We rent warehouse equipment to distribution centres and factories, mostly for a season at a time. We want a driverless low-lift pallet truck with a tiller, because our customers can't find drivers for their peak months and our units pass through many careless hands.

1. Carry 2,000 kg, centred lengthwise, on a 1,200 x 800 mm pallet to EN 13698-1, entered from a short end. The openings are 100 mm high and the outer blocks stand 600 mm apart.
2. Carry the pallet at least 80 mm clear of the floor, and raise a full load in 6 seconds or less.
3. Travel at 1.2 m/s or more, fully loaded, on smooth, level, dry indoor concrete, and manage short slopes of 5%.
4. Measure no more than 1,850 mm long, 1,050 mm wide and 2,200 mm high, to suit customers' doors and aisles.
5. Weigh no more than 450 kg with its battery, for our vans' tail lifts.
6. Find its way without reflectors, tape or wires in the floor, as we can't alter customers' buildings.
7. Work 6 hours on a charge from a 48 V system, as our workshops are equipped for that, and recharge unattended at a wall dock that will be made to suit.
8. Let a person take over at once and walk it by the tiller.
9. Comply with ISO 3691-4 for driverless trucks.
10. Let one fitter change wheels, battery and damaged outer panels at the customer's site with hand tools.
11. We'll take 200 a year. Each should cost no more than €15,000 to build, and the tooling must pay for itself within the first year.

Processes and suppliers are open.

---

**What the pallet and the load settle**

The pallet fixes the forks. They must enter under 100 mm and between blocks 600 apart. I make them 85 high when lowered and 560 over both, which leaves 20 of play on each side. Each fork is 170 wide and 1,125 long.

Cantilevered forks would put 19.6 kN x 0.6 m = 11.8 kN m on a truck of 400-odd kilograms, which would tip over. So wheels run inside the forks and push down as the forks rise. With the load's centre 600 behind the heel, each fork presses on the floor with about 7.1 kN when lowered and 7.4 kN when raised. One roller that fits in the fork is rated at 650 kg, or 6.4 kN, and would be overloaded. Two rollers of 82 x 64 on a rocking bogie share the load.

**One wheel that drives, steers and brakes**

Two fixed drive wheels steered by their speed difference are the simplest drive for a robot. Here the fork rollers can't swivel, so the turning centre must lie on their line, 1,225 behind the drive. Only a wheel that steers can follow that circle. I use one 230 x 75 polyurethane wheel under a slewing bearing, with a caster on each side. Rigid casters could lift the drive wheel off an uneven floor, so the casters are sprung at 37 N/mm x 16 mm = 590 N each. The drive wheel keeps about 8 kN with a load.

Traction: I allow 2% rolling resistance. On the level, 2,400 kg needs 0.47 kN x 0.115 m = 54 N m. On a 5% slope it needs 1.65 kN x 0.115 m = 190 N m. A 1.5 kW servo motor gives 4.8 N m, which through 25:1 is 114 N m after losses, with 300 at peak. The slope is therefore within the peak but above the rating, and has to be short. The gearbox is rated at 400 N m, which is also what the 16 N m spring-applied brake puts through it. That leaves no margin, so a higher emergency torque must be confirmed or a larger gearbox chosen.

Steering: turning the loaded wheel on the spot takes about 0.7 x 8,000 N x 0.02 m = 112 N m. A 400 W servo at 240:1 gives 250. That puts 2.0 kN on a module 2 tooth 20 wide, about 150 MPa at its root, so gear and pinion are 42CrMo4. A second pinion turns an encoder that reads the wheel's true angle.

**Lifting without tilting**

The forks hang on a parallelogram: a lever shaft below and two links above, each 160 between pins. They swing 40 degrees for 110 of lift and keep the forks level. The same levers pull a rod in each fork, and the rod swings the rocker that carries the bogie. The pull is greatest with the forks down: 7.1 kN x 191 / 33 = 41 kN. The rod's 20 x 25 bar sees 82 MPa and its M24 x 1.5 end 102 MPa. On two bushes of 22 x 20 the pull makes 47 MPa, which is too much for me to trust to plain bronze, so levers and rockers get filament-wound bushes.

One upright cylinder lifts load and forks, 20.8 kN. A self-locking screw at 30% efficiency would need 20.8 kN x 25 mm/s / 0.3 = 1.7 kW. A hydraulic pack of 0.8 kW does it, and its check valve holds the load without power. The pack's relief valve opens at 160 bar. A 40 bore would need 166 bar; a 45 bore needs 131. At 25 mm/s the full stroke takes 4.4 s.

**Energy and the tail lift**

I estimate a mean draw of 250 W, or 1.5 kWh in 6 hours. Lead-acid at half discharge would weigh some 86 kg and take the truck past 450 kg. A lithium iron phosphate pack of 51.2 V and 40 Ah weighs 23 kg, so one person can lift it. Copper strips on the left side meet the dock. A contactor joins them to the battery only while docked, and a diode keeps the battery from feeding them.

**A tiller that stays still**

A tiller fixed to the drive unit would whip round through 190 degrees while the truck drives itself. Mine steers by wire on its own post: 60 degrees of tiller give 90 of wheel. A centring spring turns it straight and a gas spring stands it upright. A domed lidar tops the mast at 1,973, where few people block its view, and the screen box sits below it.

Two safety scanners at the front corners, a rubber switch edge round the bumper and the stop buttons feed a two-channel safety controller. It takes the torque off both drives, closes the brake and cuts the lift's coils.

**Made for 200 a year**

The cost aim rules out castings and large moulds. The frames are mostly laser-cut plate, welded: S355 for the linkage and most of the frames, S235 for the base plate and lighter pieces. This asks for flat parts, room for fillets, and holes finished after welding where pins must line up. The linkage's pins are 42CrMo4, hardened and ground. The hood is the only piece with a forming tool: it is vacuum formed from 5 mm ABS, which asks for draft and generous radii. An injection mould of that size, at perhaps €150,000, would add €750 to each first-year truck. Side covers are bent 2 mm steel, so a dented one is cheap to replace. Gearbox, motors, slewing bearing, casters, rollers, power pack, tiller head and sensors are bought.

**Leads that must move**

The drive unit turns 95 degrees each way, so its three motor leads hang in half-turn loops round the steering axis. The fork sensors' leads run in short tubes under the decks and cross to the body in a slack loop. The mast's leads part at a plug under its foot, and the left cover's at a plug on the base plate.

**Building and mending it**

The frame gets its casters, then the drive unit from above, then the traction motor. Cylinder and upper links follow, and the finished forks are pinned on and levelled at the rod adjusters. Power pack, electrics and battery come next, then tiller, mast and covers.

The drive wheel is held by five screws. For the rollers, the fitter raises the forks and blocks up the truck. The bogies then hang below the fork walls, and each can be turned until one roller stands clear of the rocker, where the two screws of its axle can be reached. The battery leaves sideways behind the right cover, after two clamps.

**Check against the brief**

- Load of 2,000 kg: held statically by rods (102 of 345 MPa), bushes (47 of 140 MPa), rollers (3.7 of 6.4 kN) and cylinder (131 of 160 bar, before friction). Fatigue of the rod threads and welds has still to be worked out. The welded forks, and the drive wheel at 8 kN, are to be proved by an overload test.
- Pallet fit: met, 85 in 100 and 560 in 600.
- Pallet clearance: met, 85 + 109 - 100 = 94 mm at the tips against 80. Lifting time: 4.4 s by calculation, to be timed.
- Speed: met by gearing, 3,000 rpm / 25 x 0.72 m = 86 m/min, or 1.4 m/s against 1.2. The slope needs 190 of 300 N m; for how long the motor can give that has to be worked out; grip on dusty floors is to be tested.
- Size: met with the tiller upright, as when the truck drives itself, 1,640 x 935 x 1,973 against 1,850 x 1,050 x 2,200. Met in length too when a person pulls the tiller right down: its head then reaches some 190 ahead of the bumper, which makes about 1,830, or 1,840 at half lift, where the forks swing 10 further back. A tiller arm 45 longer would make 1,885 and miss the 1,850. The short arm brings the walker's heels nearer the bumper, so the foot room has to be tried. If 190 proves too little, the arm must telescope or the buyer allow more length.
- Mass: about 400 kg by estimate, to be weighed.
- Running time: 80% of 2.05 kWh at 250 W gives 6.5 h. The draw is an estimate, so to be tested. Full-load travel takes 0.47 kN x 1.2 m/s = 564 W at the wheel alone; if the mean passes 273 W, the battery must grow. The system is 48 V, as asked.
- Navigation, docking and take-over by the tiller: to be tested on site.
- ISO 3691-4: missed for fork-first travel, the rest to be tested. The scanners don't see the strip behind the forks, where only the fork-tip sensors look. Fork-first travel must stay at a creep until that is assessed. Even a creeping fork can crush an ankle, so before release more than one further safety scanner must watch that strip and stop the truck through a safety controller with more inputs, as the load or the fork rollers would block a single one. Where they can see past a loaded pallet has to be worked out, and they add to the cost. The model has neither these scanners nor that controller yet; until then the truck may drive itself fork-first only where barriers keep people out.
- Service with hand tools: provided for, to be tried by a fitter.
- Cost: not costed, so neither the €15,000 nor the tooling's payback in the first year is shown until suppliers quote. Flat welded plate, one forming tool and bought drives serve it.

Low forks have a price. Steel hangs 12 above the floor, and a sharp 5% crest uses 9 of that, so the truck suits only smooth floors and pallets that are open below. Tyre wear can use the other 3, so the controls must raise the forks before a slope. The lever's nose would pass a straight fork deck edge with just 1.7 to spare, which welding can use up, so where the levers pass, that edge stands 5 further back and leaves 5.5.

design.py (build123d, millimetres) builds the pieces and their assembly, and ends with product, the parts list, where each made piece names the folder of its shop programs. Its other words: bodies: what moves as one, the first standing still; joins: how the copies of a body hold; joints: a tree, each at 0 in the pose drawn; stops: copies that meet at the end of a range; loops: pins that close a linkage; couples: gears, screws, belts and cables; rolls: how it runs on the floor; springs: their two ends; cables: drawn only; order: each copy with the way it comes from, and how far; show: about six seconds of the product at work; along: threaded on before the wire is fixed; carries: the load of its use; yearly: how many are made in a year; spec: the ratings, loads, sizes and flows of such a product; drives: what moves each axis; tools: tool points with their payload; unit: two parts of one bought reducer or screw. Part 1 of 6:

FILE: design.py
"""Autonomous low-lift pallet truck with tiller. x runs from the bumper's nose to the fork tips, z is up."""
import math
from functools import cache

from build123d import *


# ---- Chassis
LENGTH, WIDTH, BUMPER_R, EDGE_T, RAIL_T = 1640, 935, 90, 20, 3
DECK, BASE_T, BUMPER_Z, EDGE_TOP, BUMPER_END, BODY_END = 105, 20, 78, 103, 454, 493
STEER_X = 278
CHEEK_Y, CHEEK_T, CHEEK_X, CHEEK_STEP, CHEEK_END, CHEEK_TOP = 150, 12, 135, 165, 491, 715
CHEEK_OUT = CHEEK_Y + CHEEK_T
BAY_X, BAY_Y = 288, 276  # opening for the levers
PIN_WAY = 24  # a channel under each wing and a notch in the rail lead reamer and pin straight to the lever lugs
DECK_SEAM = (0.3, 0.3)
EDGE_BREAK, SHORT_EDGE = 0.3, 40  # on the cut edges that a hand meets; those that the chamfer mill or the tumbler breaks are drawn square
SHELF_Z, SHELF_T, SHELF_HOLE, BEAM_X, BEAM_T, BEAM_Z, BEAM_END_Z = 240, 15, 264, 402, 20, 168, 196
SHELF_TOP, BEAM_BACK = SHELF_Z + SHELF_T, BEAM_X + BEAM_T
TOP_T, LEDGE_W, LEDGE_T, LEDGE_X = 12, 20, 15, 322
TOP = CHEEK_TOP + TOP_T
TOP_SCREWS = [(x, s * (CHEEK_OUT + LEDGE_W / 2)) for x in (340, 462) for s in (1, -1)]
CASTER_X, CASTER_Y, CASTER_H, CASTER_D, TRAIL, RING_D, RING_T, CAP_T = 188, 280, 192, 100, 32, 170, 4, 10
# Each caster's spring (4 coils, 37 N/mm, free 82, fitted 66) presses with 590 N, so the drive wheel carries the rest: 2.2 kN empty and 8 kN laden
CASTER_DROOP, CASTER_RISE, CASTER_PLATE_T, CASTER_SEAT, CASTER_SPRING_D, CASTER_WIRE, STEM_D, STEM_SHOULDER = 6, 14, 6, 120, 62, 7, 30, 160
CASTER_HOLES = [(x, y) for x in (30, -30) for y in (40, -40)]
BULKHEAD_X, BULKHEAD_Z, COVER_SCREWS = CHEEK_END - CHEEK_T, 250, [(345, 135), (345, 370), (235, 660)]

# ---- Drive unit
WHEEL_D, WHEEL_W, RIM_D, WHEEL_PCD, WEB_Y = 230, 75, 190, 80, (-4, 8)
AXLE_Z = WHEEL_D / 2
GEARBOX_TOP, LAYSHAFT_Y, SPUR_RATIO, BEVEL_RATIO = 270, 55, 4, 6.25
MODULE, RING_TEETH, PINION_TEETH, GEAR_W, BACKLASH, REDUCER_RATIO = 2, 126, 21, 20, 0.25, 40
GEAR_CENTRES, PINION_ANGLE, ENCODER_ANGLE = MODULE * (RING_TEETH + PINION_TEETH) / 2, 45, 135
STEER_RANGE, STEER_STOP, STOP_R, STOP_BAR, STOP_H = 95, 100, 133, 20, 22
SLEW_D, SLEW_RACE, SLEW_BORE, SLEW_H, SLEW_SUNK, OUTER_PCD, INNER_PCD = 240, 200, 168, 28, 2, 221, 184
MOTOR_D, MOTOR_FLANGE, MOTOR_PILOT, MOTOR_PCD, BRAKE_PCD = 128, 130, 110, 145, 96  # 130 servo flange: the motor lifts out through the slewing bearing and the carrier
PILOT_D, PILOT_PLAY = 40, 0.05  # pilots locate both slewing rings, the ring gear and both pinions, and so set the mesh
SLEW_Z = GEARBOX_TOP + GEAR_W
CARRIER_Z, CARRIER_T, CARRIER_SIZE, CARRIER_HOLE = SLEW_Z + SLEW_H - SLEW_SUNK, 15, (290, 297), 167
CARRIER_TOP = CARRIER_Z + CARRIER_T
MOTOR_TOP, BRAKE_H, REDUCER_H, REDUCER_HOLES = 440, 40, 75, [(x, y) for x in (33, -33) for y in (33, -33)]
DRIVE_LEDGE, CARRIER_SCREW_X, CARRIER_SCREW_Y = (220, 20), (-56, -20, 20, 56), 139
STEER_ENCODER_H, STEER_ENCODER_HOLES, WINDOW_Z = 58, [(x, y) for x in (26, -26) for y in (26, -26)], 345

# ---- Forks
FORK_W, FORK_TOP, FORK_DECK_T, FORK_WALL_T = 170, 85, 6, 10
FORK_Y = 195
FORK_UNDER = FORK_TOP - FORK_DECK_T
WALL_X, WALL_T, WALL_TOP, FORK_BOTTOM = 500, 15, 705, 31  # back wall
HEEL = WALL_X + WALL_T
TAPER_X, TIP_W, TIP_Z, NOSE_T = 1570, 86, 44, 6
ROCKER_PIN, ROD_PIN, BOGIE_X = (1312, 64), (1332, 30), 1503
ROLLER_D, ROLLER_W, CORE_D, ROLLER_PITCH = 82, 64, 60, 90
ROLLER_Z = ROLLER_D / 2
BOGIE_Y, BOGIE_T, ROCKER_Y, ROCKER_T = 33, 10, 44, 20
TIP_SCREW_X, TIP_SCREW_Y = 1617, 27

# ---- Lift
LIFT, LINK_DX, LINK_RISE = 110, 150, 520
PIN_D, PIN_PLAY, BUSH_D, LOCK_D, LOCK_L = 22, 0.05, 25, 5, 30
HEAVY_BUSH_D = 26  # in levers and rockers, where a rod's pull is 47 MPa on two bushes
PIVOT = (465, 35)
LEVER_PIN = (PIVOT[0] - LINK_DX, PIVOT[1] + LIFT / 2)
HEEL_PIN = (500, 58)
TUBE_AT, TUBE_D, TUBE_T, ROCKER_BAR_SIZE = (423, 50), 34, 4, (30, 35)
LINK_FRONT, LINK_REAR = (LEVER_PIN[0], LEVER_PIN[1] + LINK_RISE), (PIVOT[0], PIVOT[1] + LINK_RISE)
PLATE_T, EYE_T, LEVER_Y, LEVER_T, HEEL_LUG_Y = 12, 25, 13.5, 20, 34.5
HEEL_GUSSET = (60, 220)  # at full depth, and to its toe
LINK_Y, RIB_Y, RIB_T, RAM_LUG_Y, FOOT_LUG_Y = 119, 106, 12, 19, 28
SEAT_47, SEAT_52 = 46.98, 51.98  # N7 bearing seats
ROD_H, ROD_D, ROD_END, ROD_THREAD, EYE_R, EYE_BLEND = 20, 24, 50, 45, 29, 30  # each rod pulls 41 kN under the rated load: 82 MPa in its bar, 102 in its M24 x 1.5 end
HEAD_L, HEAD_H, HEAD_NOSE = 70, 34, 16
EYE_LOCK = 120  # lock pins cross the rod eye and its pin where these are least bent
ROD_SPAN = math.dist(HEEL_PIN, ROD_PIN)
ROD_SLOPE = math.degrees(math.atan2(HEEL_PIN[1] - ROD_PIN[1], ROD_PIN[0] - HEEL_PIN[0]))
ROD_L = ROD_SPAN - (HEAD_L - HEAD_NOSE) + 25
FOOT_Z, BORE, BARREL_D, RAM_D, PORT_Z, PISTON_Z, PISTON_H = 282, 45, 55, 36, 33, 55, 36
GLAND_Z = PISTON_Z + PISTON_H + LIFT
BARREL_TOP, RAM_EYE = GLAND_Z + 30, LINK_REAR[1] - FOOT_Z
G14, SPOT_D, SPOT_DEPTH, PORT_SEAL_T, PACK_PORT = (13.16, 1.337), 22, 2.5, 2, (-50, -50, 39)  # G1/4 ports, ISO 1179-1
PORT_Y, RAM_THREAD, RAM_SPIGOT = SPOT_DEPTH - BARREL_D / 2, 16, 19
PACK_X, PACK_Z, PACK_SCREWS = 425, 400, (-36, 36)
PACK_FLANGE = [(x, y - 50) for x in (41, -41) for y in (41, -41)]
LIMIT_X, LIMIT_Z, LIMIT_SLOT, LIMIT_GAP = 395, (577, 643), 3, 2  # each switch sees the target in the last 5 mm of the lift, and is set in its slot
TARGET_AT = (LIMIT_X, LINK_FRONT[1] - (LIMIT_X - LINK_FRONT[0]) * LIFT / 2 / LINK_DX)
KNOCK_OUTS = [(-RAM_LUG_Y - PLATE_T / 2, LINK_REAR[1]), (-FOOT_LUG_Y - PLATE_T / 2, FOOT_Z)]  # a punch reaches the cylinder's two lock pins through the back wall
WALL_EDGE = [(FORK_Y + FORK_W / 2, 260, 60), (190, WALL_TOP, 40)]
FINGER_STRIP = (15, 10)  # keeps fingers out of the gap between back wall and body, which swings from 7 to 17

# ---- Covers
SEAM_X, SEAM, HOOD_WALL, COVER_T = 320, 2, 3.2, 2  # the hood is drawn out from 5 mm sheet
HOOD_X, HOOD_RAKE, HORN_Z, HORN_SLOPE, HOOD_TOP, HOOD_EDGE, RIDGE_R, HOOD_FALL, HOOD_DRAFT = 88, 1.25, 630, 42, 735, 40, 18, 4, 2.6
SIDE_Y, KNEE_Z, KNEE_R, SIDE_LEAN, COVER_TOP, COVER_R, COVER_GAP = 393, 370, 120, 19.5, 739, 46, 110
SKIRT_X, SKIRT_Z, BROW_Z, PLATEAU_Z, STEP_R, TILLER_GAP = 86, 198, 226, 740, 12, 140
# z, y of the front corner, its radius, x where the bevel runs out into the side, y where the tongue ends
HOOD_ROWS = [(80, 364, 98, 285, 100), (300, 364, 98, 285, 100), (345, 360, 97, 285, 100), (400, 333, 88, 284, 104), (480, 278, 52, 274, 112),
             (550, 248, 32, 258, 138), (620, 225, 20, 240, 167), (680, 236, 20, 236, 174), (745, 250, 22, 285, 160)]
HOOD_SCREWS, HOOD_SCREW_Z, BRACKET_T, PLATEAU_FALL = (-187, -167, 167, 187), 163, 5, 3
MOUNT_AT, MOUNT_X, MOUNT_W, MOUNT_T, BOND = (335, 86), (296, 345), 20, 4, 0.08  # the hood's upper mounts
PANEL_T, PANEL = 2, [(282, 237, 2), (282, 330, 60), (221, 608, 30), (197, 634, 9), (119, 465, 2)]
CONTROLS_X, STOP_Z, GAUGE_Z, SOCKET_Z, PANEL_HOLE = 381, 660, 503, 442, 22.3  # 22 mm panel devices, IEC 60947-5-1
CHARGE_X, CHARGE_Z, CHARGE_SIZE, CHARGE_MOUNT, STRIP_T, STRIP_SUNK = 407, 255, (166, 95, 15), 76, 5, 3
LONG_STRIP, LONG_AT, LONG_SCREW, SHORT_STRIP, SHORT_AT, SHORT_SCREW = (150, 22), 28, 65, (50, 18), 37, 15
SCANNER_X, SCANNER_Y, GUARD_T, GUARD_H, SCANNER_SCREWS, GUARD_SCREW = 84, 390, 3, 78, (-20, 20), (8, 44)

# ---- Mast
MAST_X, MAST_D, MAST_T, FOOT_SIZE, GUSSET = 420, 76, 4, (146, 216, 12), (35, 85, 6)
MAST_Z = TOP + FOOT_SIZE[2]
MAST_SCREWS = [(MAST_X + x, y) for x in (55, -55) for y in (88, -88)]
BOX_X, BOX_Z, BOX_SIZE, BOX_T, PILLAR, BACK_T = 292, 1552, (328, 206, 77), 1.5, 70, 4
BACK_X = BOX_X + BOX_T + PILLAR
SCREEN_Y, BEZEL, GLASS, SCREEN_BODY = 13, (258, 170, 6), (216, 135), (230, 142, 38)
PILLARS = [(SCREEN_Y + y, z) for y in (122, -122) for z in (77, -77)]
BUTTON_Y, BUTTON_PITCH, BEACON_X, AERIAL_X, AERIAL_Y = -138, 49, 330, 335, 150
HEAD_SIZE, HEAD_Z, HEAD_TOP, HEAD_R, SHELL_T, HEAD_PLATE_T, LID_T, LID_R = (158, 150), 1777, 1897, 14, 4, 8, 8, 4
HEAD_X, LID_Z = MAST_X - HEAD_SIZE[0] / 2, HEAD_TOP - LID_T
HEAD_PLATE_Z, SHELL_SCREW_X = (HEAD_Z + 3, LID_Z - HEAD_PLATE_T), 52
LID_SCREWS, SHELL_HOLE = [(x, y) for x in (60, -60) for y in (45, -45)], (9, 56, 1862)
LIDAR_HOLES, LIDAR_PAD = [(x, y) for x in (24, -24) for y in (18, -18)], (78, 8)
LAMP_Z, LAMP_OUT, LAMP_W, LAMP_TILT, LAMP_SCREW, LAMP_T = 1793, 30, 62, 48, 18, 2
CAMERA_X, CAMERA_Z, CAMERA_W, EAR_X, EAR_T, ARM_Z, ARM_SCREW = 230, 1887, 66, 264, 4, 1852, 20
CAMERA_SCREWS, TILT_AT, TILT_R, TILT_STEP, TILT_HOLES = (-3, 6, 15), (EAR_X + 14, ARM_Z + 6), 22, 14, 5  # the camera tips down from hole to hole
ARM_W, ARM_Y, ARM_REACH, ARM_BEND = 40, CAMERA_W / 2 + EAR_T + SHELL_T, HEAD_X - EAR_X + 14, 3 * SHELL_T
MAST_HOLES = [(24, 180, BOX_Z - 25), (24, 180, BOX_Z + 25), (12, 180, ARM_Z), *[(9, angle, LAMP_Z + 2) for angle in (180, 270, 90)]]  # for cables

# ---- Tiller
HINGE_Z, TILLER_LEAN, TILLER_RANGE, SWIVEL_RANGE = 798, 5, 80, 60
ARM_SIZE, ARM_WALL, ARM_FROM, ARM_TO = (50, 70), 4, 36, 245  # pulled right down, the tiller keeps the truck within 1850
FLANGE_D, FLANGE_T, FLANGE_PCD, HUB_D, HUB_Z, NECK_TOP = 135, 8, 116, 62, 678, 760
TILLER_BEARING_W, BOSS_D, BEARING_CAP_T, BEARING_CAP_PCD = 15, 86, 4, 70
LUG_Y, LUG_T, YOKE_Y, YOKE_T, KNUCKLE_D, KNUCKLE_Y = 11, 10, 23, 8, 72, 46
ANCHOR_R, ANCHOR_ANGLE, ANCHOR_D, GAS_TOP, GAS_EYE = 20, 145, 10, (4, 170), 10
KNUCKLE_SCREWS, KNUCKLE_SCREW_Z, HEAD_SCREW_Z = (-17, 17), 55, 223
SENSOR_Y, SENSOR_DROP, STOP_ARM_W, STOP_ARM_T, STOP_PIN_Z = 48, 62, 18, 20, 666  # the swivel stops take 400 N sideways at the grips
STOP_PIN_ANGLE = 45  # the dowels go in past the stops
CENTRING_POSTS, CENTRING_POST_D, CENTRING_Z = (40, 102), 5, 695.5  # from the swivel's axis: one on the stop arm, one under the top plate
CENTRING_D, CENTRING_WIRE, CENTRING_COILS, CENTRING_FREE = 20, 2, 10, 59
CENTRING_L = CENTRING_POSTS[1] - CENTRING_POSTS[0] + CENTRING_POST_D + CENTRING_WIRE  # each hook goes round its post
KEYPAD, KEYPAD_SCREW = Plane(origin=(-116, 0, 342), x_dir=(0, 1, 0), z_dir=(-4, 0, -1)), (36, -44)

# ---- Electrics (each unit: centre across, centre height, width, height, depth)
PANEL_PLATE_T, UNIT_FOOT = 5, 4
POWER_UNITS = {"Traction drive": (235, 340, 170, 110, 55), "Steering drive": (205, 455, 120, 70, 40), "Converter": (302, 455, 60, 70, 32),
               "Main contactor": (172, 540, 52, 44, 55), "Pump contactor": (230, 540, 52, 44, 55), "Charge contactor": (288, 540, 52, 44, 55),
               "Branch fuses": (235, 250, 100, 50, 30), "Precharge relay": (162, 243, 44, 40, 36), "Charge diode": (312, 243, 44, 40, 30)}
CHEEK_UNITS = {"Safety controller": (185, 315, 80, 170, 50), "Fuse box": (200, 532, 66, 110, 30), "Isolator": (442, 645, 66, 56, 40)}
ISOLATOR_REACH, ISOLATOR_HANDLE, ISOLATOR_HOLE = 120, 44, 54  # its handle lies flush in a hole of the right cover
SPEAKER, COVER_SOCKET, COVER_PLUG_H = (400, 340, 80, 60, 40), (400, -335, 120, 56, 40), 30
MAST_PLUG_D, MAST_PLUG_TOP, MAST_SOCKET_Z, MAST_SOCKET_EAR, PLUG_NOSE = 56, TOP + 30, CHEEK_TOP - 8, 40, 10
MAST_POLES = {"stop": (-9, -6), "mode": (-12, -16), "panel": (-17, -7), "on": (-7, 14), "beacon": (-9, 6), "front lamp": (-9, 0), "left lamp": (0, -18), "right lamp": (0, 18),
              "screen": (-17, 0), "radio": (-17, 7), "camera": (0, -9), "lidar": (0, 0)}  # where each lead stands in the mast's plug
COMPUTER, SWITCH = (72, 522, 146, 104, 42), (-30, 585, 110, 60, 28)
POWER_SCREWS = [(150, 272), (325, 272), (178, 580), (325, 580)]
CONTROL_Z, CONTROL_SCREWS = (462, 636), [(s * (CHEEK_Y + CHEEK_T / 2), z) for s in (1, -1) for z in (474, 624)]
BOARD_AT, BOARD_SIZE, BOARD_T, BOARD_LIFT = (-78, 524), (130, 100), 1.6, 8
BOARD_HOLES = [(x, y) for x in (60, -60) for y in (45, -45)]
BOARD_OUTPUTS = ["pump", "charge", "valve", "speaker", "beacon", "front lamp", "left lamp", "right lamp"]
BOARD_PLUGS = {**{name: (12 * k - 42, 40) for k, name in enumerate(BOARD_OUTPUTS)}, "supply": (-56, 20), "computer": (56, 20), "tiller": (56, 0), "angle": (56, -20),
               "low": (-43, -40), "high": (-28, -40), "forks": (-10, -40), "panel": (8, -40), "pilot": (23, -40), "safety": (40, -40)}
BATTERY_X, BATTERY_Z, BATTERY_SIZE, TRAY_T, CLAMP_T, CLAMP_X, CLAMP_SCREW_Z = 236, 240, (236, 150, 300), 4, 3, (350, 445), 562
BATTERY_TOP = BATTERY_Z + BATTERY_SIZE[2]
PALLET_EYE, JUNCTION, RADIO = (70, 110), (-30, 105, 80, 36, 22), (80, 0, 90, 60, 22)

UNIT_SIZES = {**POWER_UNITS, **CHEEK_UNITS, "Speaker": SPEAKER, "Cover socket": COVER_SOCKET, "Navigation computer": COMPUTER, "Network switch": SWITCH, "Junction box": JUNCTION, "Radio": RADIO}
CABLE_HOLE, EDGE_LEAD, FORK_LEAD, LOOM_AT, SOCKET_L = (107, 189), (145, 80), (FORK_Y - 61, 64), 484, 8
BASE_BUSH, FORK_BUSH, BUSH_L, LUG_REACH, LUG_L, TERMINAL_T = 20, 16, 8, 13, 14, 1.5
BASE_LEADS = [*[(x, s * y) for x, y in ((SCANNER_X, SCANNER_Y), CABLE_HOLE) for s in (1, -1)], (CABLE_HOLE[0], EDGE_LEAD[0])]
GUIDE_D, GUIDE_T, GUIDE_L, GUIDE_X = 14, 1.5, 80, (620, 790, 960, 1130, 1480)  # tubes that carry the fork tips' leads
CLIP_X, CLIP_WALL, CLIP_TAB, LOOP_ARM_Z, LOOP_ARM_T, LOOP_ARM_SCREWS = 325, 1.5, 9, 534, 4, (498, 512)
LOOP_LEADS = [(12, -108), (5, -80), (5, -56)]  # size and y of the leads of traction motor, encoder and brake on the loop arm
RISER_Y, RISER_CLIPS, RISER_TOP, CHEEK_CLIP_Z = -84, (160, 330), 400, 458  # the fork sensors' lead


def socket_field(sizes, columns, across, up, z):
    """Sockets on a unit's face, row by row from the top: cable size, foot, way out."""
    rows = math.ceil(len(sizes) / columns)
    return [(d, ((k % columns - (columns - 1) / 2) * across, ((rows - 1) / 2 - k // columns) * up, z), (0, 0, 1)) for k, d in enumerate(sizes)]


SOCKETS = {"Traction drive": socket_field([8, 5, 5, 5, 5, 12, 8, 6, 7, 6, 4, 5], 6, 24, 80, 55), "Steering drive": socket_field([7, 5, 5, 7, 5, 4], 3, 30, 44, 40),
           "Converter": socket_field([6, 6, 4, 4, 4, 4], 2, 18, 24, 32), "Main contactor": socket_field([8, 4, 8], 1, 0, 13, 55), "Pump contactor": socket_field([8, 4, 8], 1, 0, 13, 55),
           "Charge contactor": socket_field([8, 4, 8], 1, 0, 13, 55), "Fuse box": socket_field([8, 8, 8, 8, 7, 7, 6, 4], 2, 22, 26, 30),
           "Safety controller": socket_field([5, 4, 4, 4, 4, 4, 5, 5, 5, 5, 5, 4, 5, 5, 4, 4], 2, 26, 20, 50), "Speaker": socket_field([4], 1, 0, 0, 40),
           "Branch fuses": socket_field([6, 7, 6, 7], 2, 44, 28, 30) + socket_field([4], 1, 0, 0, 30), "Isolator": socket_field([8, 8], 1, 0, 42, 40),
           "Precharge relay": socket_field([4, 4, 4], 1, 0, 12, 36), "Charge diode": socket_field([7, 7], 1, 0, 20, 30),
           "Cover socket": [(d, (15 * k - 37.5, COVER_SOCKET[3] / 2, 22), (0, 1, 0)) for k, d in enumerate((7, 7, 4, 5, 5, 6))],
           "Cover plug": [(d, (x, y, COVER_PLUG_H), (0, 0, 1)) for d, x, y in ((7, 7, 16), (7, 7, -8), (2, 20, -14), (2, -6, -14), (5, -36, 14), (5, -36, -12), (6, -20, 0))],
           "Steering encoder": socket_field([5], 1, 0, 0, STEER_ENCODER_H), "Oil tank": [(4, (-48, -50, -22), (-1, 0, 0))],
           "Network switch": socket_field([6, 6, 6, 6, 6, 6, 4], 4, 20, 26, 28), "Navigation computer": [(d, (x, 52, 20), (0, 1, 0)) for d, x in ((5, -30), (6, 0), (5, 30), (4, -50), (4, 50))],
           "Battery": [(d, (x, y, BATTERY_SIZE[2]), (0, 0, 1)) for d, x, y in ((8, 40, 35), (8, 40, 75), (5, 70, 35), (5, 70, 75))],
           "Junction box": [*[(d, (x, -18, 16), (0, -1, 0)) for d, x in ((4, 21), (5, 7), (4, -21))], (4, (0, 0, 22), (0, 0, 1))],
           "Radio": [(6, (20, -30, 11), (0, -1, 0)), (3, (20, 30, 11), (0, 1, 0)), (3, (-20, 30, 11), (0, 1, 0))],
           "Traction motor housing": [(12, (61.5, 0, MOTOR_TOP), (0, 0, 1))], "Brake": [(5, (22, 38, BRAKE_H), (0, 0, 1))], "Traction encoder": [(5, (0, 0, 26), (0, 0, 1))],
           "Steering stator": [(d, (0, y, REDUCER_H + 118), (0, 0, 1)) for d, y in ((7, -12), (5, 12))],
           "Pump motor": [(6, (-15, y, 188), (0, 0, 1)) for y in (-35, -65)], "Pump manifold": [(4, (0, -140, 25), (0, -1, 0))], "Screen": [(6, (0, -25, SCREEN_BODY[2]), (0, 0, 1))]}

PITCH = {3: 0.5, 4: 0.7, 5: 0.8, 6: 1, 8: 1.25, 10: 1.5, 12: 1.75}
CLEAR = {3: 3.4, 4: 4.5, 5: 5.5, 6: 6.6, 8: 9, 10: 11, 12: 13.5}
X, Y, Z, NX, NY, NZ = (1, 0, 0), (0, 1, 0), (0, 0, 1), (-1, 0, 0), (0, -1, 0), (0, 0, -1)
CUT, UP = Mode.SUBTRACT, (Align.CENTER, Align.CENTER, Align.MIN)


# ================================================================ Sketch and feature helpers
def polar(r, angle):
    return (r * math.cos(math.radians(angle)), r * math.sin(math.radians(angle)))


def circle_of(pcd, count, start=0.0):
    return [polar(pcd / 2, start + 360 * k / count) for k in range(count)]


def tan(angle):
    return math.tan(math.radians(angle))


def path(points, close=True):
    """Edges through corners (x, y) or (x, y, edge): a positive edge is a radius, a negative one a chamfer."""
    spots, corners, edges = [Vector(p[0], p[1]) for p in points], [], []
    for k, p in enumerate(spots):
        size = points[k][2] if len(points[k]) > 2 else 0
        if not size:
            corners.append((p, p))
            continue
        u, v = (spots[k - 1] - p).normalized(), (spots[(k + 1) % len(spots)] - p).normalized()
        half = math.acos(u.dot(v)) / 2
        if size < 0:
            corners.append((p - u * size, p - v * size))
        else:
            corners.append((p + u * (size / math.tan(half)), p + (u + v).normalized() * (size / math.sin(half) - size), p + v * (size / math.tan(half))))
    for k, corner in enumerate(corners):
        if len(corner) == 3:
            edges.append(Edge.make_three_point_arc(*corner))
        elif (corner[0] - corner[1]).length > 1e-6:
            edges.append(Edge.make_line(*corner))
        end = corners[(k + 1) % len(corners)][0]
        if (close or k < len(corners) - 1) and (end - corner[-1]).length > 1e-6:
            edges.append(Edge.make_line(corner[-1], end))
    return edges


def face_of(edges):
    face = Face(Wire(edges))
    return face if face.normal_at().Z > 0 else -face


def outline(points):
    return face_of(path(points))


def mirrored(half):
    """A whole outline from the half with x > 0."""
    return [*half, *[(-p[0], *p[1:]) for p in reversed(half)]]


def flipped(half):
    """A whole outline from the half with y > 0."""
    return [*half, *[(p[0], -p[1], *p[2:]) for p in reversed(half)]]


def oblong(x0, x1, y0, y1, r=0.0):
    return outline([(x0, y0, r), (x1, y0, r), (x1, y1, r), (x0, y1, r)])


def pad(w, h, r=0.0, x=0.0, y=0.0):
    return oblong(x - w / 2, x + w / 2, y - h / 2, y + h / 2, r)


def hull(*circles):
    """The outline round circles (x, y, r) given anticlockwise; r = 0 is a sharp corner."""
    ways = [math.atan2(b[1] - a[1], b[0] - a[0]) - math.acos((a[2] - b[2]) / math.dist(a[:2], b[:2])) for a, b in zip(circles, [*circles[1:], circles[0]])]
    on = lambda c, t: (c[0] + c[2] * math.cos(t), c[1] + c[2] * math.sin(t))
    edges = []
    for k, c in enumerate(circles):
        turn = (ways[k] - ways[k - 1]) % math.tau
        if c[2]:
            edges.append(Edge.make_three_point_arc(on(c, ways[k - 1]), on(c, ways[k - 1] + turn / 2), on(c, ways[k])))
        edges.append(Edge.make_line(on(c, ways[k]), on(circles[(k + 1) % len(circles)], ways[k])))
    return face_of(edges)


def slot(x, y, d, play):
    """An upright slot for a shank that is set by so much each way."""
    return hull((x, y - play, d / 2), (x, y + play, d / 2))


def beside(points, t):
    """The open line through points, moved t to its left, with its radii."""
    spots, out = [Vector(p[0], p[1]) for p in points], []
    ways = [(b - a).normalized() for a, b in zip(spots, spots[1:])]
    for k, p in enumerate(spots):
        u, v = ways[max(k - 1, 0)], ways[min(k, len(ways) - 1)]
        q = p + Vector(-u.Y - v.Y, u.X + v.X) * (t / (1 + u.dot(v)))
        out.append((q.X, q.Y, points[k][2] - t * math.copysign(1, u.cross(v).Z)) if len(points[k]) > 2 else (q.X, q.Y))
    return out


def strip(points, t):
    """The section of a bent sheet: one skin through points, the other t to its left."""
    return outline([*points, *reversed(beside(points, t))])


def teeth(count):
    """Involute teeth of 20 degrees, one on +x."""
    pitch = MODULE * count / 2
    base, tip, root = pitch * math.cos(math.radians(20)), pitch + MODULE, pitch - 1.25 * MODULE
    inv = lambda r: math.tan(math.acos(min(base / r, 1))) - math.acos(min(base / r, 1))
    half = lambda r: math.degrees((math.pi * MODULE / 2 - BACKLASH) / (2 * pitch) + inv(pitch) - inv(r))
    radii, edges = [max(base, root) + (tip - max(base, root)) * k / 4 for k in range(5)], []
    for a in (360 * k / count for k in range(count)):
        rise, fall = [polar(r, a - half(r)) for r in radii], [polar(r, a + half(r)) for r in radii[::-1]]
        edges += [Edge.make_spline([Vector(p) for p in rise]), Edge.make_three_point_arc(rise[-1], polar(tip, a), fall[0]), Edge.make_spline([Vector(p) for p in fall])]
        if base > root:
            edges += [Edge.make_line(polar(root, a - half(root)), rise[0]), Edge.make_line(fall[-1], polar(root, a + half(root)))]
        edges.append(Edge.make_three_point_arc(polar(root, a + half(root)), polar(root, a + 180 / count), polar(root, a + 360 / count - half(root))))
    return face_of(edges)


def section(profile):
    """The half section of a turned piece from its corners (diameter, z, edge)."""
    return Plane.XZ * outline([(p[0] / 2, *p[1:]) for p in profile])


def ring(bore, outer, z0, z1, edge=0.0):
    return [(bore, z0, -edge * bool(bore)), (outer, z0, -edge), (outer, z1, -edge), (bore, z1, -edge * bool(bore))]


def seat(at, along, x=None):
    """A place whose z axis points along."""
    return Plane(origin=at, z_dir=along, x_dir=x).location


def block(x0, x1, y0, y1, z0, z1, mode=Mode.ADD):
    with Locations(((x0 + x1) / 2, (y0 + y1) / 2, (z0 + z1) / 2)):
        Box(abs(x1 - x0), abs(y1 - y0), abs(z1 - z0), mode=mode)


def boss(d, at, along, length, mode=Mode.ADD):
    with Locations(seat(at, along)):
        Cylinder(d / 2, length, align=UP, mode=mode)


def bore(d, at, along, depth):
    boss(d, at, along, depth, CUT)


def holes(d, spots):
    with Locations(*[tuple(p) for p in spots]):
        Hole(d / 2)


def point_of(d):
    return d / 2 * tan(31)


def blind(d, at, along, depth):
    add(seat(at, along) * Solid.revolve(section([(0, 0), (d, 0), (d, depth), (0, depth + point_of(d))]), 360, Axis.Z), mode=CUT)


def tap_profile(d, depth, pitch=None):
    """A blind tapped hole from its mouth at z = 0: the thread at its major diameter, then two pitches of core hole."""
    pitch = pitch or PITCH[d]
    core = math.ceil(round((d - pitch) * 10, 3)) / 10
    return [(d, 0), (d, depth), (core, depth), (core, depth + 2 * pitch), (0, depth + 2 * pitch + point_of(core))]


def tapped(d, at, along, depth, pitch=None):
    add(seat(at, along) * Solid.revolve(section([(0, 0), *tap_profile(d, depth, pitch)]), 360, Axis.Z), mode=CUT)


def sunk(d, at, along, depth):
    """Clearance hole with the countersink of ISO 10642."""
    add(seat(at, along) * Solid.revolve(section([(0, 0), (2.24 * d, 0), (CLEAR[d], (2.24 * d - CLEAR[d]) / 2), (CLEAR[d], depth), (0, depth)]), 360, Axis.Z), mode=CUT)


def brushed(blank):
    """The blank with its long cut edges broken, as a flap brush leaves them."""
    def square(edge):
        normals = [face.normal_at(edge @ 0.5) for face in p.faces() if any(edge.is_same(other) for other in face.edges())]
        return normals[0].dot(normals[-1]) < 0.5

    with BuildPart() as p:
        add(blank)
        chamfer([edge for edge in p.edges() if edge.length > SHORT_EDGE and square(edge)], EDGE_BREAK)
    return p.part


def add_sockets(name):
    for d, at, way in SOCKETS[name]:
        boss(d + 4, at, way, SOCKET_L)


def hexagon(af, z):
    return Pos(0, 0, z) * outline(circle_of(af / math.cos(math.radians(30)), 6))


def turned(profile):
    with BuildPart() as p:
        revolve(section(profile), Axis.Z)
    return p.part


def clip_reach(d):
    """From a cable's middle to the screw of its clip."""
    return d / 2 + CLIP_TAB


def unit_holes(u, v, w, h, d):
    """Where the screws of an electrical unit stand: small ones have two."""
    return [(u + s * (w / 2 - 5.5), v + k * (h / 2 - 8)) for s in (1, -1) for k in ((1, -1) if h > 65 else (0,))]


# ================================================================ Chassis
BASE_X, BASE_Y, BASE_R = EDGE_T + RAIL_T, WIDTH / 2 - EDGE_T - RAIL_T, BUMPER_R - EDGE_T - RAIL_T
SCANNERS = [Pos(SCANNER_X, s * SCANNER_Y, DECK) * Rot(0, 0, -45 * s) for s in (1, -1)]
SCANNER_BOLTS = [tuple((place * Pos(0, y, -BASE_T)).position) for place in SCANNERS for y in SCANNER_SCREWS]
GUARD_BOLTS = [tuple((place * Pos(GUARD_SCREW[0], s * GUARD_SCREW[1], GUARD_T)).position) for place in SCANNERS for s in (1, -1)]
PIN_WAY_TOP = LEVER_PIN[1] + PIN_WAY / 2


def bumper_line(inset):
    x, y, r = inset, WIDTH / 2 - inset, BUMPER_R - inset
    return [(BUMPER_END, y), (x, y, r), (x, -y, r), (BUMPER_END, -y)]


@cache
def base_blank():
    with BuildPart() as p:
        extrude(outline(flipped([(BASE_X, BASE_Y, BASE_R), (BODY_END, BASE_Y, -20), (BODY_END, BAY_Y, 3), (BAY_X, BAY_Y, 8), (BAY_X, CHEEK_Y), (CHEEK_X, CHEEK_Y, 30)])), BASE_T)
        holes(RING_D - 2 * RING_T, [(CASTER_X, s * CASTER_Y) for s in (1, -1)])
        holes(BASE_BUSH, BASE_LEADS)
        holes(CLEAR[4], [b[:2] for b in SCANNER_BOLTS])
        holes(34, [SPEAKER[:2]])
        for spot in [*unit_holes(*SPEAKER), *unit_holes(*COVER_SOCKET), *GUARD_BOLTS]:
            tapped(4, (*spot[:2], BASE_T), NZ, 9)
    return p.part


@cache
def make_base_plate():
    with BuildPart() as p:
        add(base_blank())
        for s in (1, -1):
            block(LEVER_PIN[0] - PIN_WAY / 2, LEVER_PIN[0] + PIN_WAY / 2, s * BAY_Y, s * BASE_Y, 0, PIN_WAY_TOP - DECK + BASE_T, CUT)
        block(BASE_X, SKIRT_X, -DECK_SEAM[0] / 2, DECK_SEAM[0] / 2, BASE_T - DECK_SEAM[1], BASE_T, CUT)
    return p.part


@cache
def rail_blank():
    with BuildPart() as p:
        extrude(strip(bumper_line(EDGE_T), RAIL_T), DECK - BUMPER_Z)
        block(EDGE_T, EDGE_T + RAIL_T, EDGE_LEAD[0] - 4, EDGE_LEAD[0] + 4, 0, 7, CUT)
        extrude(Plane.XZ * slot(LEVER_PIN[0], 0, PIN_WAY, LEVER_PIN[1] - BUMPER_Z), WIDTH, both=True, mode=CUT)
    return p.part


@cache
def make_bumper_rail():
    return brushed(rail_blank())


@cache
def make_safety_edge():
    height = EDGE_TOP - BUMPER_Z
    with BuildPart() as p:
        lip = Plane.YZ.offset(BUMPER_END) * outline([(WIDTH / 2 - EDGE_T, 0), (WIDTH / 2, 0, 3), (WIDTH / 2, height, 3), (WIDTH / 2 - EDGE_T, height)])
        sweep(lip, Wire(path(bumper_line(0), False)))
    return p.part


def cheek(side):
    """Side plate of the drive frame, drawn in x and z."""
    with BuildPart() as p:
        extrude(outline([(CHEEK_X, DECK), (BAY_X, DECK), (BEAM_BACK + 12, BEAM_END_Z, 30), (BEAM_BACK + 32, SHELF_Z, 20), (CHEEK_END, SHELF_Z, 5), (CHEEK_END, CHEEK_TOP), (LEDGE_X, CHEEK_TOP),
                         (CHEEK_STEP, 660, 20), (CHEEK_STEP, CONTROL_Z[0] - 8, 5), (CHEEK_X, 430, 5)]), CHEEK_T)
        extrude(oblong(190, 285, 598, 652, 15), CHEEK_T, mode=CUT)
        extrude(oblong(165, 265, 135, 215, 20), CHEEK_T, mode=CUT)
        if side > 0:
            extrude(oblong(255, 455, WINDOW_Z, 530, 30), CHEEK_T, mode=CUT)
            holes(4, [spot for u in CHEEK_UNITS.values() for spot in unit_holes(*u)])
            holes(6, [(x, CLAMP_SCREW_Z) for x in CLAMP_X])
            for z in LIMIT_Z:
                extrude(slot(LIMIT_X, z, 12.5, LIMIT_SLOT), CHEEK_T, mode=CUT)
        else:
            extrude(oblong(195, 305, WINDOW_Z, 560, 30), CHEEK_T, mode=CUT)
            extrude(oblong(345, 420, 465, 560, 20), CHEEK_T, mode=CUT)
            holes(25, [LINK_REAR, (PIVOT[0], FOOT_Z)])
            holes(5, POWER_SCREWS + [(CLIP_X, z) for z in LOOP_ARM_SCREWS])
            holes(4, [(CLIP_X, CHEEK_CLIP_Z + clip_reach(5))])
            holes(8, [(PACK_X + x, PACK_Z + 25) for x in PACK_SCREWS])
        holes(PIN_D, [LINK_FRONT])
        for z in {z for _, z in CONTROL_SCREWS}:
            tapped(4, (CHEEK_STEP, z, CHEEK_T / 2), X, 10)
    return p.part


@cache
def make_left_cheek():
    return cheek(-1)


@cache
def make_right_cheek():
    return cheek(1)


@cache
def make_drive_shelf():
    with BuildPart() as p:
        extrude(outline(flipped([(CHEEK_X - CHEEK_T - 6, CHEEK_Y, 10), (BEAM_BACK + 3, CHEEK_Y), (BEAM_BACK + 3, RIB_Y - 8, 12), (CHEEK_END - 2, RIB_Y - 8, 6)])), SHELF_T)
        holes(SHELF_HOLE, [(STEER_X, 0)])
    return p.part


@cache
def make_cross_beam():
    with BuildPart() as p:
        extrude(outline(mirrored([(RIB_Y - 20, BEAM_Z, 30), (CHEEK_Y, BEAM_END_Z), (CHEEK_Y, SHELF_Z)])), BEAM_T)
    return p.part


@cache
def make_cylinder_lug():
    with BuildPart() as p:
        extrude(hull((PIVOT[0] - 35, SHELF_TOP, 0), (PIVOT[0] + 22, SHELF_TOP, 0), (PIVOT[0], FOOT_Z, 21)), PLATE_T)
        holes(PIN_D, [(PIVOT[0], FOOT_Z)])
        bore(LOCK_D, (PIVOT[0] - 40, FOOT_Z, PLATE_T / 2), X, 80)
    return p.part


@cache
def make_outrigger():
    with BuildPart() as p:
        extrude(outline([(CHEEK_OUT, DECK), (365, DECK), (365, DECK + 20, 5), (CHEEK_OUT, 215)]), CHEEK_T)
    return p.part


@cache
def make_lever_lug():
    with BuildPart() as p:
        extrude(hull((BAY_X, 160, 0), (BAY_X, 76, 0), (*LEVER_PIN, 23)), EYE_T)
        holes(PIN_D, [LEVER_PIN])
        bore(LOCK_D, (LEVER_PIN[0], LEVER_PIN[1] - 30, EYE_T / 2), Y, 90)
    return p.part


@cache
def make_caster_ring():
    return turned(ring(RING_D - 2 * RING_T, RING_D, 0, CASTER_H - DECK))


@cache
def make_caster_cap():
    with BuildPart() as p:
        Cylinder(RING_D / 2 - 2, CAP_T, align=UP)
        holes(8, CASTER_HOLES)
    return p.part


@cache
def make_ledge():
    with BuildPart() as p:
        extrude(oblong(LEDGE_X + 4, BULKHEAD_X - 4, -LEDGE_W / 2, LEDGE_W / 2), LEDGE_T)
        holes(8, {(x, 0) for x, _ in TOP_SCREWS})
    return p.part


@cache
def make_drive_ledge():
    """y = 0 lies on the cheek."""
    length, bar = DRIVE_LEDGE
    with BuildPart() as p:
        block(-length / 2, length / 2, -bar, 0, 0, bar)
        holes(8, [(x, CARRIER_SCREW_Y - CHEEK_Y) for x in CARRIER_SCREW_X])
    return p.part


FLANGE_SCREWS = circle_of(FLANGE_PCD, 3, 60)
SWIVEL_STOPS = [Rot(0, 0, s * (SWIVEL_RANGE - 90)) * Pos(-(STOP_ARM_W + STOP_BAR) / 2, s * SENSOR_Y) for s in (-1, 1)]
SENSOR_SCREWS = [tuple(place.position)[:2] for place in SWIVEL_STOPS]


@cache
def make_top_plate():
    nose, edge = FLANGE_D / 2 + 1, CHEEK_OUT + LEDGE_W
    with BuildPart() as p:
        extrude(outline(flipped([(STEER_X - nose, nose, nose - 1), (LEDGE_X - 12, nose, 10), (LEDGE_X - 12, edge, 8), (CHEEK_END - 2, edge, 8)])), TOP_T)
        holes(HUB_D + 0.4, [(STEER_X, 0)])
        holes(60, [(MAST_X, 0)])
        holes(CLEAR[8], TOP_SCREWS)
        holes(10, MAST_SCREWS)
        holes(6, [(STEER_X + x, y) for x, y in FLANGE_SCREWS])
        holes(5, [(MOUNT_AT[0], s * MOUNT_AT[1]) for s in (1, -1)])
        holes(4, [(STEER_X + CENTRING_POSTS[1], 0), *[(MAST_X, s * MAST_SOCKET_EAR) for s in (1, -1)]])
    return p.part


@cache
def make_bulkhead():
    y = SIDE_Y - 10
    with BuildPart() as p:
        extrude(outline([(y, DECK), (y, CHARGE_Z - 20), (y - 12, CHARGE_Z - 20, 6), (y - 12, CHARGE_Z + 20, 6), (y, CHARGE_Z + 20), (y, KNEE_Z, KNEE_R),
                         (y - (CHEEK_TOP - KNEE_Z) * tan(SIDE_LEAN), CHEEK_TOP, 30), (CHEEK_OUT, CHEEK_TOP), (CHEEK_OUT, BULKHEAD_Z),
                         (BAY_Y + 6, BULKHEAD_Z, 20), (BAY_Y + 6, DECK)]), CHEEK_T)
        holes(5, COVER_SCREWS)
    return p.part


@cache
def make_front_wall():
    with BuildPart() as p:
        extrude(oblong(-CHEEK_OUT - 8, CHEEK_OUT + 8, DECK, SHELF_Z), CHEEK_T)
    return p.part


@cache
def make_hood_bracket():
    half = (HOOD_SCREWS[3] - HOOD_SCREWS[2]) / 2
    with BuildPart() as p:
        extrude(outline(mirrored([(22, DECK), (22, HOOD_SCREW_Z + 12, 5)])), BRACKET_T)
        holes(4, [(s * half, HOOD_SCREW_Z) for s in (1, -1)])
    return p.part


@cache
def make_battery_tray():
    """Open toward the cheek, which it is welded to."""
    x, y, t = BATTERY_SIZE[0] / 2 + 0.5 + TRAY_T, BATTERY_SIZE[1] + 0.5 + TRAY_T, TRAY_T
    with BuildPart() as p:
        extrude(Plane.XZ * strip([(-x, 26), (-x, 0, 2 * t + 1), (x, 0, 2 * t + 1), (x, 26)], t), -(y - 2 * t - 5))
        extrude(Plane.YZ * strip([(y - 30, 0), (y, 0, 2 * t + 1), (y, 26)], t), x - 2 * t - 5, both=True)
    return p.part


@cache
def make_battery_clamp():
    reach = BATTERY_SIZE[1] + 0.5
    with BuildPart() as p:
        extrude(Plane.YZ * strip([(0, 34), (0, 0, 2 * CLAMP_T), (reach, 0, CLAMP_T), (reach, -25)], CLAMP_T), 15, both=True)
        extrude(Plane.XZ * slot(0, CLAMP_SCREW_Z - BATTERY_TOP, CLEAR[6], 2.5), -CLAMP_T, mode=CUT)
    return p.part


# ---- Spring-loaded swivel caster, bought
@cache
def make_caster_plate():
    z = CASTER_H - CASTER_PLATE_T
    with BuildPart() as p:
        extrude(Pos(0, 0, z) * pad(82, 102, 10), CASTER_PLATE_T)
        revolve(section(ring(STEM_D, 44, CASTER_SEAT + CASTER_RISE, z)), Axis.Z)
        bore(STEM_D + 6, (0, 0, STEM_SHOULDER), Z, CASTER_H - STEM_SHOULDER)
        holes(CLEAR[8], [(x, y, z) for x, y in CASTER_HOLES])
    return p.part


@cache
def make_caster_stem():
    head, d = STEM_SHOULDER + CASTER_DROOP, STEM_D - 0.1
    return turned([(0, 107), (20, 107), (20, 114), (68, 114, 3), (68, CASTER_SEAT), (d, CASTER_SEAT), (d, head), (d + 6, head), (d + 6, head + 10), (0, head + 10)])


@cache
def make_caster_spring():
    return turned(ring(CASTER_SPRING_D - 2 * CASTER_WIRE, CASTER_SPRING_D, 0, CASTER_H - CASTER_PLATE_T - CASTER_SEAT))


@cache
def make_caster_fork():
    with BuildPart() as p:
        revolve(section(ring(20.1, 66, 105, 113.9)), Axis.Z)
        for y in (27, -22):
            extrude(Plane.XZ.offset(-y) * hull((TRAIL, CASTER_D / 2, 14), (20, 108, 0), (-20, 108, 0)), 5)
        bore(12.2, (TRAIL, -30, CASTER_D / 2), Y, 60)
    return p.part


@cache
def make_caster_wheel():
    return turned([(20.1, -21.5), (36, -21.5), (36, -14), (74, -14), (76, -20), (CASTER_D, -20, 5), (CASTER_D, 20, 5), (76, 20), (74, 14), (36, 14), (36, 21.5), (20.1, 21.5)])


# ================================================================ Drive and steering unit, round the steering axis
PINION_AT, ENCODER_AT = polar(GEAR_CENTRES, PINION_ANGLE), polar(GEAR_CENTRES, ENCODER_ANGLE)
CARRIER_BOLTS = [(x, s * CARRIER_SCREW_Y) for s in (-1, 1) for x in CARRIER_SCREW_X]
STOP_ANGLE = STEER_STOP + math.degrees(math.asin((6.5 + STOP_BAR / 2) / (STOP_R - STOP_BAR / 2)))  # from -y to the middle of a block that the stop screw's head meets
OUTER_SCREWS, INNER_SCREWS, MOTOR_SCREWS = circle_of(OUTER_PCD, 8, 22.5), circle_of(INNER_PCD, 8, 22.5), circle_of(MOTOR_PCD, 4, 45)
BRAKE_SCREWS, WHEEL_SCREWS, ENCODER_SCREWS = circle_of(BRAKE_PCD, 3, 0), circle_of(WHEEL_PCD, 5, 90), circle_of(60, 2, 90)
LINK_SPACER = ring(PIN_D + 0.3, 30, 0, CHEEK_Y - LINK_Y - PLATE_T - 0.5, 0.4)
WHEEL_RIM = [(50.05, WEB_Y[0], -0.5), (166, WEB_Y[0], 2), (170, -WHEEL_W / 2), (RIM_D, -WHEEL_W / 2), (RIM_D, WHEEL_W / 2), (170, WHEEL_W / 2), (166, WEB_Y[1], 2), (50.05, WEB_Y[1], -0.5)]
DRIVE_TYRE = [(RIM_D, -WHEEL_W / 2), (WHEEL_D, -WHEEL_W / 2 + 1, 5), (WHEEL_D, WHEEL_W / 2 - 1, 5), (RIM_D, WHEEL_W / 2)]
RING_BLANK = [(SLEW_RACE, 0, -0.5), (MODULE * (RING_TEETH + 2), 0), (MODULE * (RING_TEETH + 2), GEAR_W), (SLEW_RACE, GEAR_W, -0.5)]
PINION_BLANK = [(14, 0, -0.4), (MODULE * (PINION_TEETH + 2), 0), (MODULE * (PINION_TEETH + 2), GEAR_W + 2), (14, GEAR_W + 2, -0.4)]
KEY_W, KEY_TOP = 5, 9.3  # DIN 6885 on a 14 shaft


@cache
def carrier_blank():
    with BuildPart() as p:
        extrude(pad(*CARRIER_SIZE, 8), CARRIER_T)
        holes(CARRIER_HOLE, [(0, 0)])
        holes(PILOT_D - 2, [PINION_AT, ENCODER_AT])
        holes(CLEAR[8], INNER_SCREWS + CARRIER_BOLTS)
        holes(5, [(PINION_AT[0] + x, PINION_AT[1] + y) for x, y in REDUCER_HOLES])
        holes(4, [(ENCODER_AT[0] + x, ENCODER_AT[1] + y) for x, y in STEER_ENCODER_HOLES])
    return p.part


@cache
def make_carrier():
    with BuildPart() as p:
        add(carrier_blank())
        bore(SLEW_RACE, (0, 0, 0), Z, SLEW_SUNK)
        holes(PILOT_D, [PINION_AT, ENCODER_AT])
    return p.part


@cache
def make_steering_stop():
    with BuildPart() as p:
        Box(STOP_BAR, STOP_BAR, STOP_H, align=UP)
    return p.part


@cache
def make_ring_gear():
    with BuildPart() as p:
        extrude(teeth(RING_TEETH), GEAR_W)
        revolve(section([(0, 0), (SLEW_RACE + 1, 0), (SLEW_RACE, 0.5), (SLEW_RACE, GEAR_W - 0.5), (SLEW_RACE + 1, GEAR_W), (0, GEAR_W)]), Axis.Z, mode=CUT)
        holes(CLEAR[8], OUTER_SCREWS)
    return p.part


@cache
def make_steering_pinion():
    with BuildPart() as p:
        extrude(teeth(PINION_TEETH), GEAR_W + 2)
        revolve(section([(0, 0), (14.8, 0), (14, 0.4), (14, GEAR_W + 1.6), (14.8, GEAR_W + 2), (0, GEAR_W + 2)]), Axis.Z, mode=CUT)
        block(0, KEY_TOP, -KEY_W / 2, KEY_W / 2, 0, GEAR_W + 2, CUT)
    return p.part


@cache
def make_wheel_rim():
    with BuildPart() as p:
        revolve(section(WHEEL_RIM), Axis.Z)
        holes(CLEAR[10], WHEEL_SCREWS)
    return p.part


@cache
def make_drive_tyre():
    return turned(DRIVE_TYRE)

# Tapped holes of bought units: thread, mouth, way in, depth
TAPS = {
    "Gearbox case": [(8, (x, y, GEARBOX_TOP), NZ, 17) for x, y in OUTER_SCREWS + MOTOR_SCREWS],
    "Wheel shaft": [(10, (x, y, WEB_Y[1]), Z, 13.5) for x, y in WHEEL_SCREWS],
    "Slewing inner ring": [(8, (x, y, SLEW_H), NZ, 19) for x, y in INNER_SCREWS],
    "Slewing outer ring": [(8, (0, -SLEW_D / 2, 12), Y, 13)],
    "Traction motor housing": [(6, (x, y, MOTOR_TOP), NZ, 12) for x, y in BRAKE_SCREWS],
    "Brake": [(4, (x, y, BRAKE_H), NZ, 8) for x, y in ENCODER_SCREWS],
    "Pinion shaft": [(5, (0, 0, GEARBOX_TOP - 0.8 - CARRIER_TOP), Z, 12)],
    "Keypad cover": [(4, KEYPAD.from_local_coords((y, KEYPAD_SCREW[1], 0)), -KEYPAD.z_dir, 8) for y in (KEYPAD_SCREW[0], -KEYPAD_SCREW[0])],
    "Pump manifold": [(5, (x, y, z), way, 10) for x, y in PACK_FLANGE for z, way in ((0, Z), (50, NZ))],
    "Angle sensor hub": [(3, (17, 0, 4), NX, 6)],
    "Safety scanner": [(4, (0, y, GUARD_T), Z, 9) for y in SCANNER_SCREWS],
    "Fork tip sensor": [(5, (0, s * TIP_SCREW_Y, 0), NZ, 12) for s in (1, -1)],
    "Screen": [(4, (y, z, 0), NZ, 5.2) for y, z in PILLARS],
    "Lidar": [(4, (x, y, 0), Z, 6) for x, y in LIDAR_HOLES],
    "Boundary lamp": [(5, (0, s * LAMP_W / 2, 0), (0, -s, 0), 9) for s in (1, -1)],
    "Depth camera": [(3, (EAR_X - CAMERA_X, s * CAMERA_W / 2, z), (0, -s, 0), 6) for s in (1, -1) for z in CAMERA_SCREWS],
}


def tap_all(name):
    for hole in TAPS[name]:
        bore(*hole)


# ---- Helical and bevel gearbox, bought; its teeth are drawn as pitch cylinders
SPUR_Z, PINION_R = 243, LAYSHAFT_Y / (1 + SPUR_RATIO)
MOTOR_SHAFT_D, PINION_PRESS, PINION_FLOOR = 14, 0.025, 5  # the pinion comes loose with the gearbox; pressed home on the motor's shaft it holds some 50 N m, three times the brake's torque


@cache
def make_gearbox_case():
    """Its spigot centres the ring gear and the slewing bearing's outer ring."""
    spigot = SLEW_RACE - PILOT_PLAY
    with BuildPart() as p:
        revolve(section([(0, 236), (SLEW_D, 236, -3), (SLEW_D, GEARBOX_TOP), (spigot, GEARBOX_TOP), (spigot, SLEW_Z + 3, -0.5), (SLEW_BORE, SLEW_Z + 3), (SLEW_BORE, GEARBOX_TOP), (0, GEARBOX_TOP)]), Axis.Z)
        bore(MOTOR_PILOT, (0, 0, GEARBOX_TOP), NZ, 4)
        extrude(Plane.XZ.offset(-100) * hull((0, AXLE_Z, 68), (42, 238, 0), (-42, 238, 0)), 58)
        boss(84, (0, 23, AXLE_Z), Y, 19)
        bore(68, (0, 23, AXLE_Z), Y, 74)
        bore(122, (0, 46, AXLE_Z), Y, 32)
        bore(16.1, (0, LAYSHAFT_Y, 170), Z, 95)
        bore(2 * (LAYSHAFT_Y - PINION_R) + 3, (0, LAYSHAFT_Y, SPUR_Z - 1), Z, 20)
        bore(2 * PINION_R + 3, (0, 0, SPUR_Z - 1), Z, 40)
        tap_all("Gearbox case")
    return p.part


@cache
def make_gearbox_pinion():
    """A vent in its floor lets the air out as it is pressed on."""
    d, seat_d, floor = 2 * PINION_R - 0.4, MOTOR_SHAFT_D - PINION_PRESS, SPUR_Z + PINION_FLOOR
    return turned([(3, SPUR_Z), (d, SPUR_Z, -1), (d, GEARBOX_TOP - 1), (seat_d, GEARBOX_TOP - 1, -0.5), (seat_d, floor), (3, floor)])


@cache
def make_layshaft():
    d = 2 * (LAYSHAFT_Y - PINION_R) - 0.4
    return turned([(0, 156), (15, 156), (16, 172), (16, SPUR_Z), (d, SPUR_Z), (d, SPUR_Z + 18), (16, SPUR_Z + 18), (16, SPUR_Z + 21.5), (0, SPUR_Z + 21.5)])


@cache
def make_wheel_shaft():
    with BuildPart() as p:
        revolve(section([(0, 0), (50, 0, -1), (50, WEB_Y[1]), (104, WEB_Y[1]), (104, 22), (40, 22), (40, 63.5), (116, 63.5), (116, 77), (40, 77), (40, 96), (0, 96)]), Axis.Z)
        tap_all("Wheel shaft")
    return p.part


# ---- Traction motor, brake and encoder, bought
@cache
def make_traction_motor_housing():
    z = GEARBOX_TOP
    with BuildPart() as p:
        extrude(Pos(0, 0, z) * pad(MOTOR_FLANGE, MOTOR_FLANGE, -16), 10)
        revolve(section([(0, z - 3.5), (MOTOR_PILOT - PILOT_PLAY, z - 3.5, -0.5), (MOTOR_PILOT - PILOT_PLAY, z), (MOTOR_D, z), (MOTOR_D, MOTOR_TOP), (0, MOTOR_TOP)]), Axis.Z)
        block(MOTOR_D / 2 - 4, MOTOR_D / 2 + 8, -14, 14, MOTOR_TOP - 40, MOTOR_TOP)  # terminal box
        revolve(section([(0, z - 3.5), (24, z - 3.5), (24, z + 4), (47, z + 4), (47, z + 18), (MOTOR_D - 10, z + 18), (MOTOR_D - 10, MOTOR_TOP - 18), (47, MOTOR_TOP - 18), (47, MOTOR_TOP - 4),
                         (24, MOTOR_TOP - 4), (24, MOTOR_TOP), (0, MOTOR_TOP)]), Axis.Z, mode=CUT)
        holes(CLEAR[8], [(x, y, z) for x, y in MOTOR_SCREWS])
        add_sockets("Traction motor housing")
        tap_all("Traction motor housing")
    return p.part


@cache
def make_traction_rotor():
    z = GEARBOX_TOP
    return turned([(0, SPUR_Z + PINION_FLOOR), (MOTOR_SHAFT_D, SPUR_Z + PINION_FLOOR, -0.5), (MOTOR_SHAFT_D, z), (19.9, z), (19.9, z + 18.2), (26, z + 18.2), (26, z + 35),
                   (72, z + 35), (72, MOTOR_TOP - 35), (26, MOTOR_TOP - 35),
                   (26, MOTOR_TOP - 18.2), (19.9, MOTOR_TOP - 18.2), (19.9, MOTOR_TOP + BRAKE_H - 4), (10, MOTOR_TOP + BRAKE_H - 4), (10, MOTOR_TOP + BRAKE_H + 18, -0.5), (0, MOTOR_TOP + BRAKE_H + 18)])
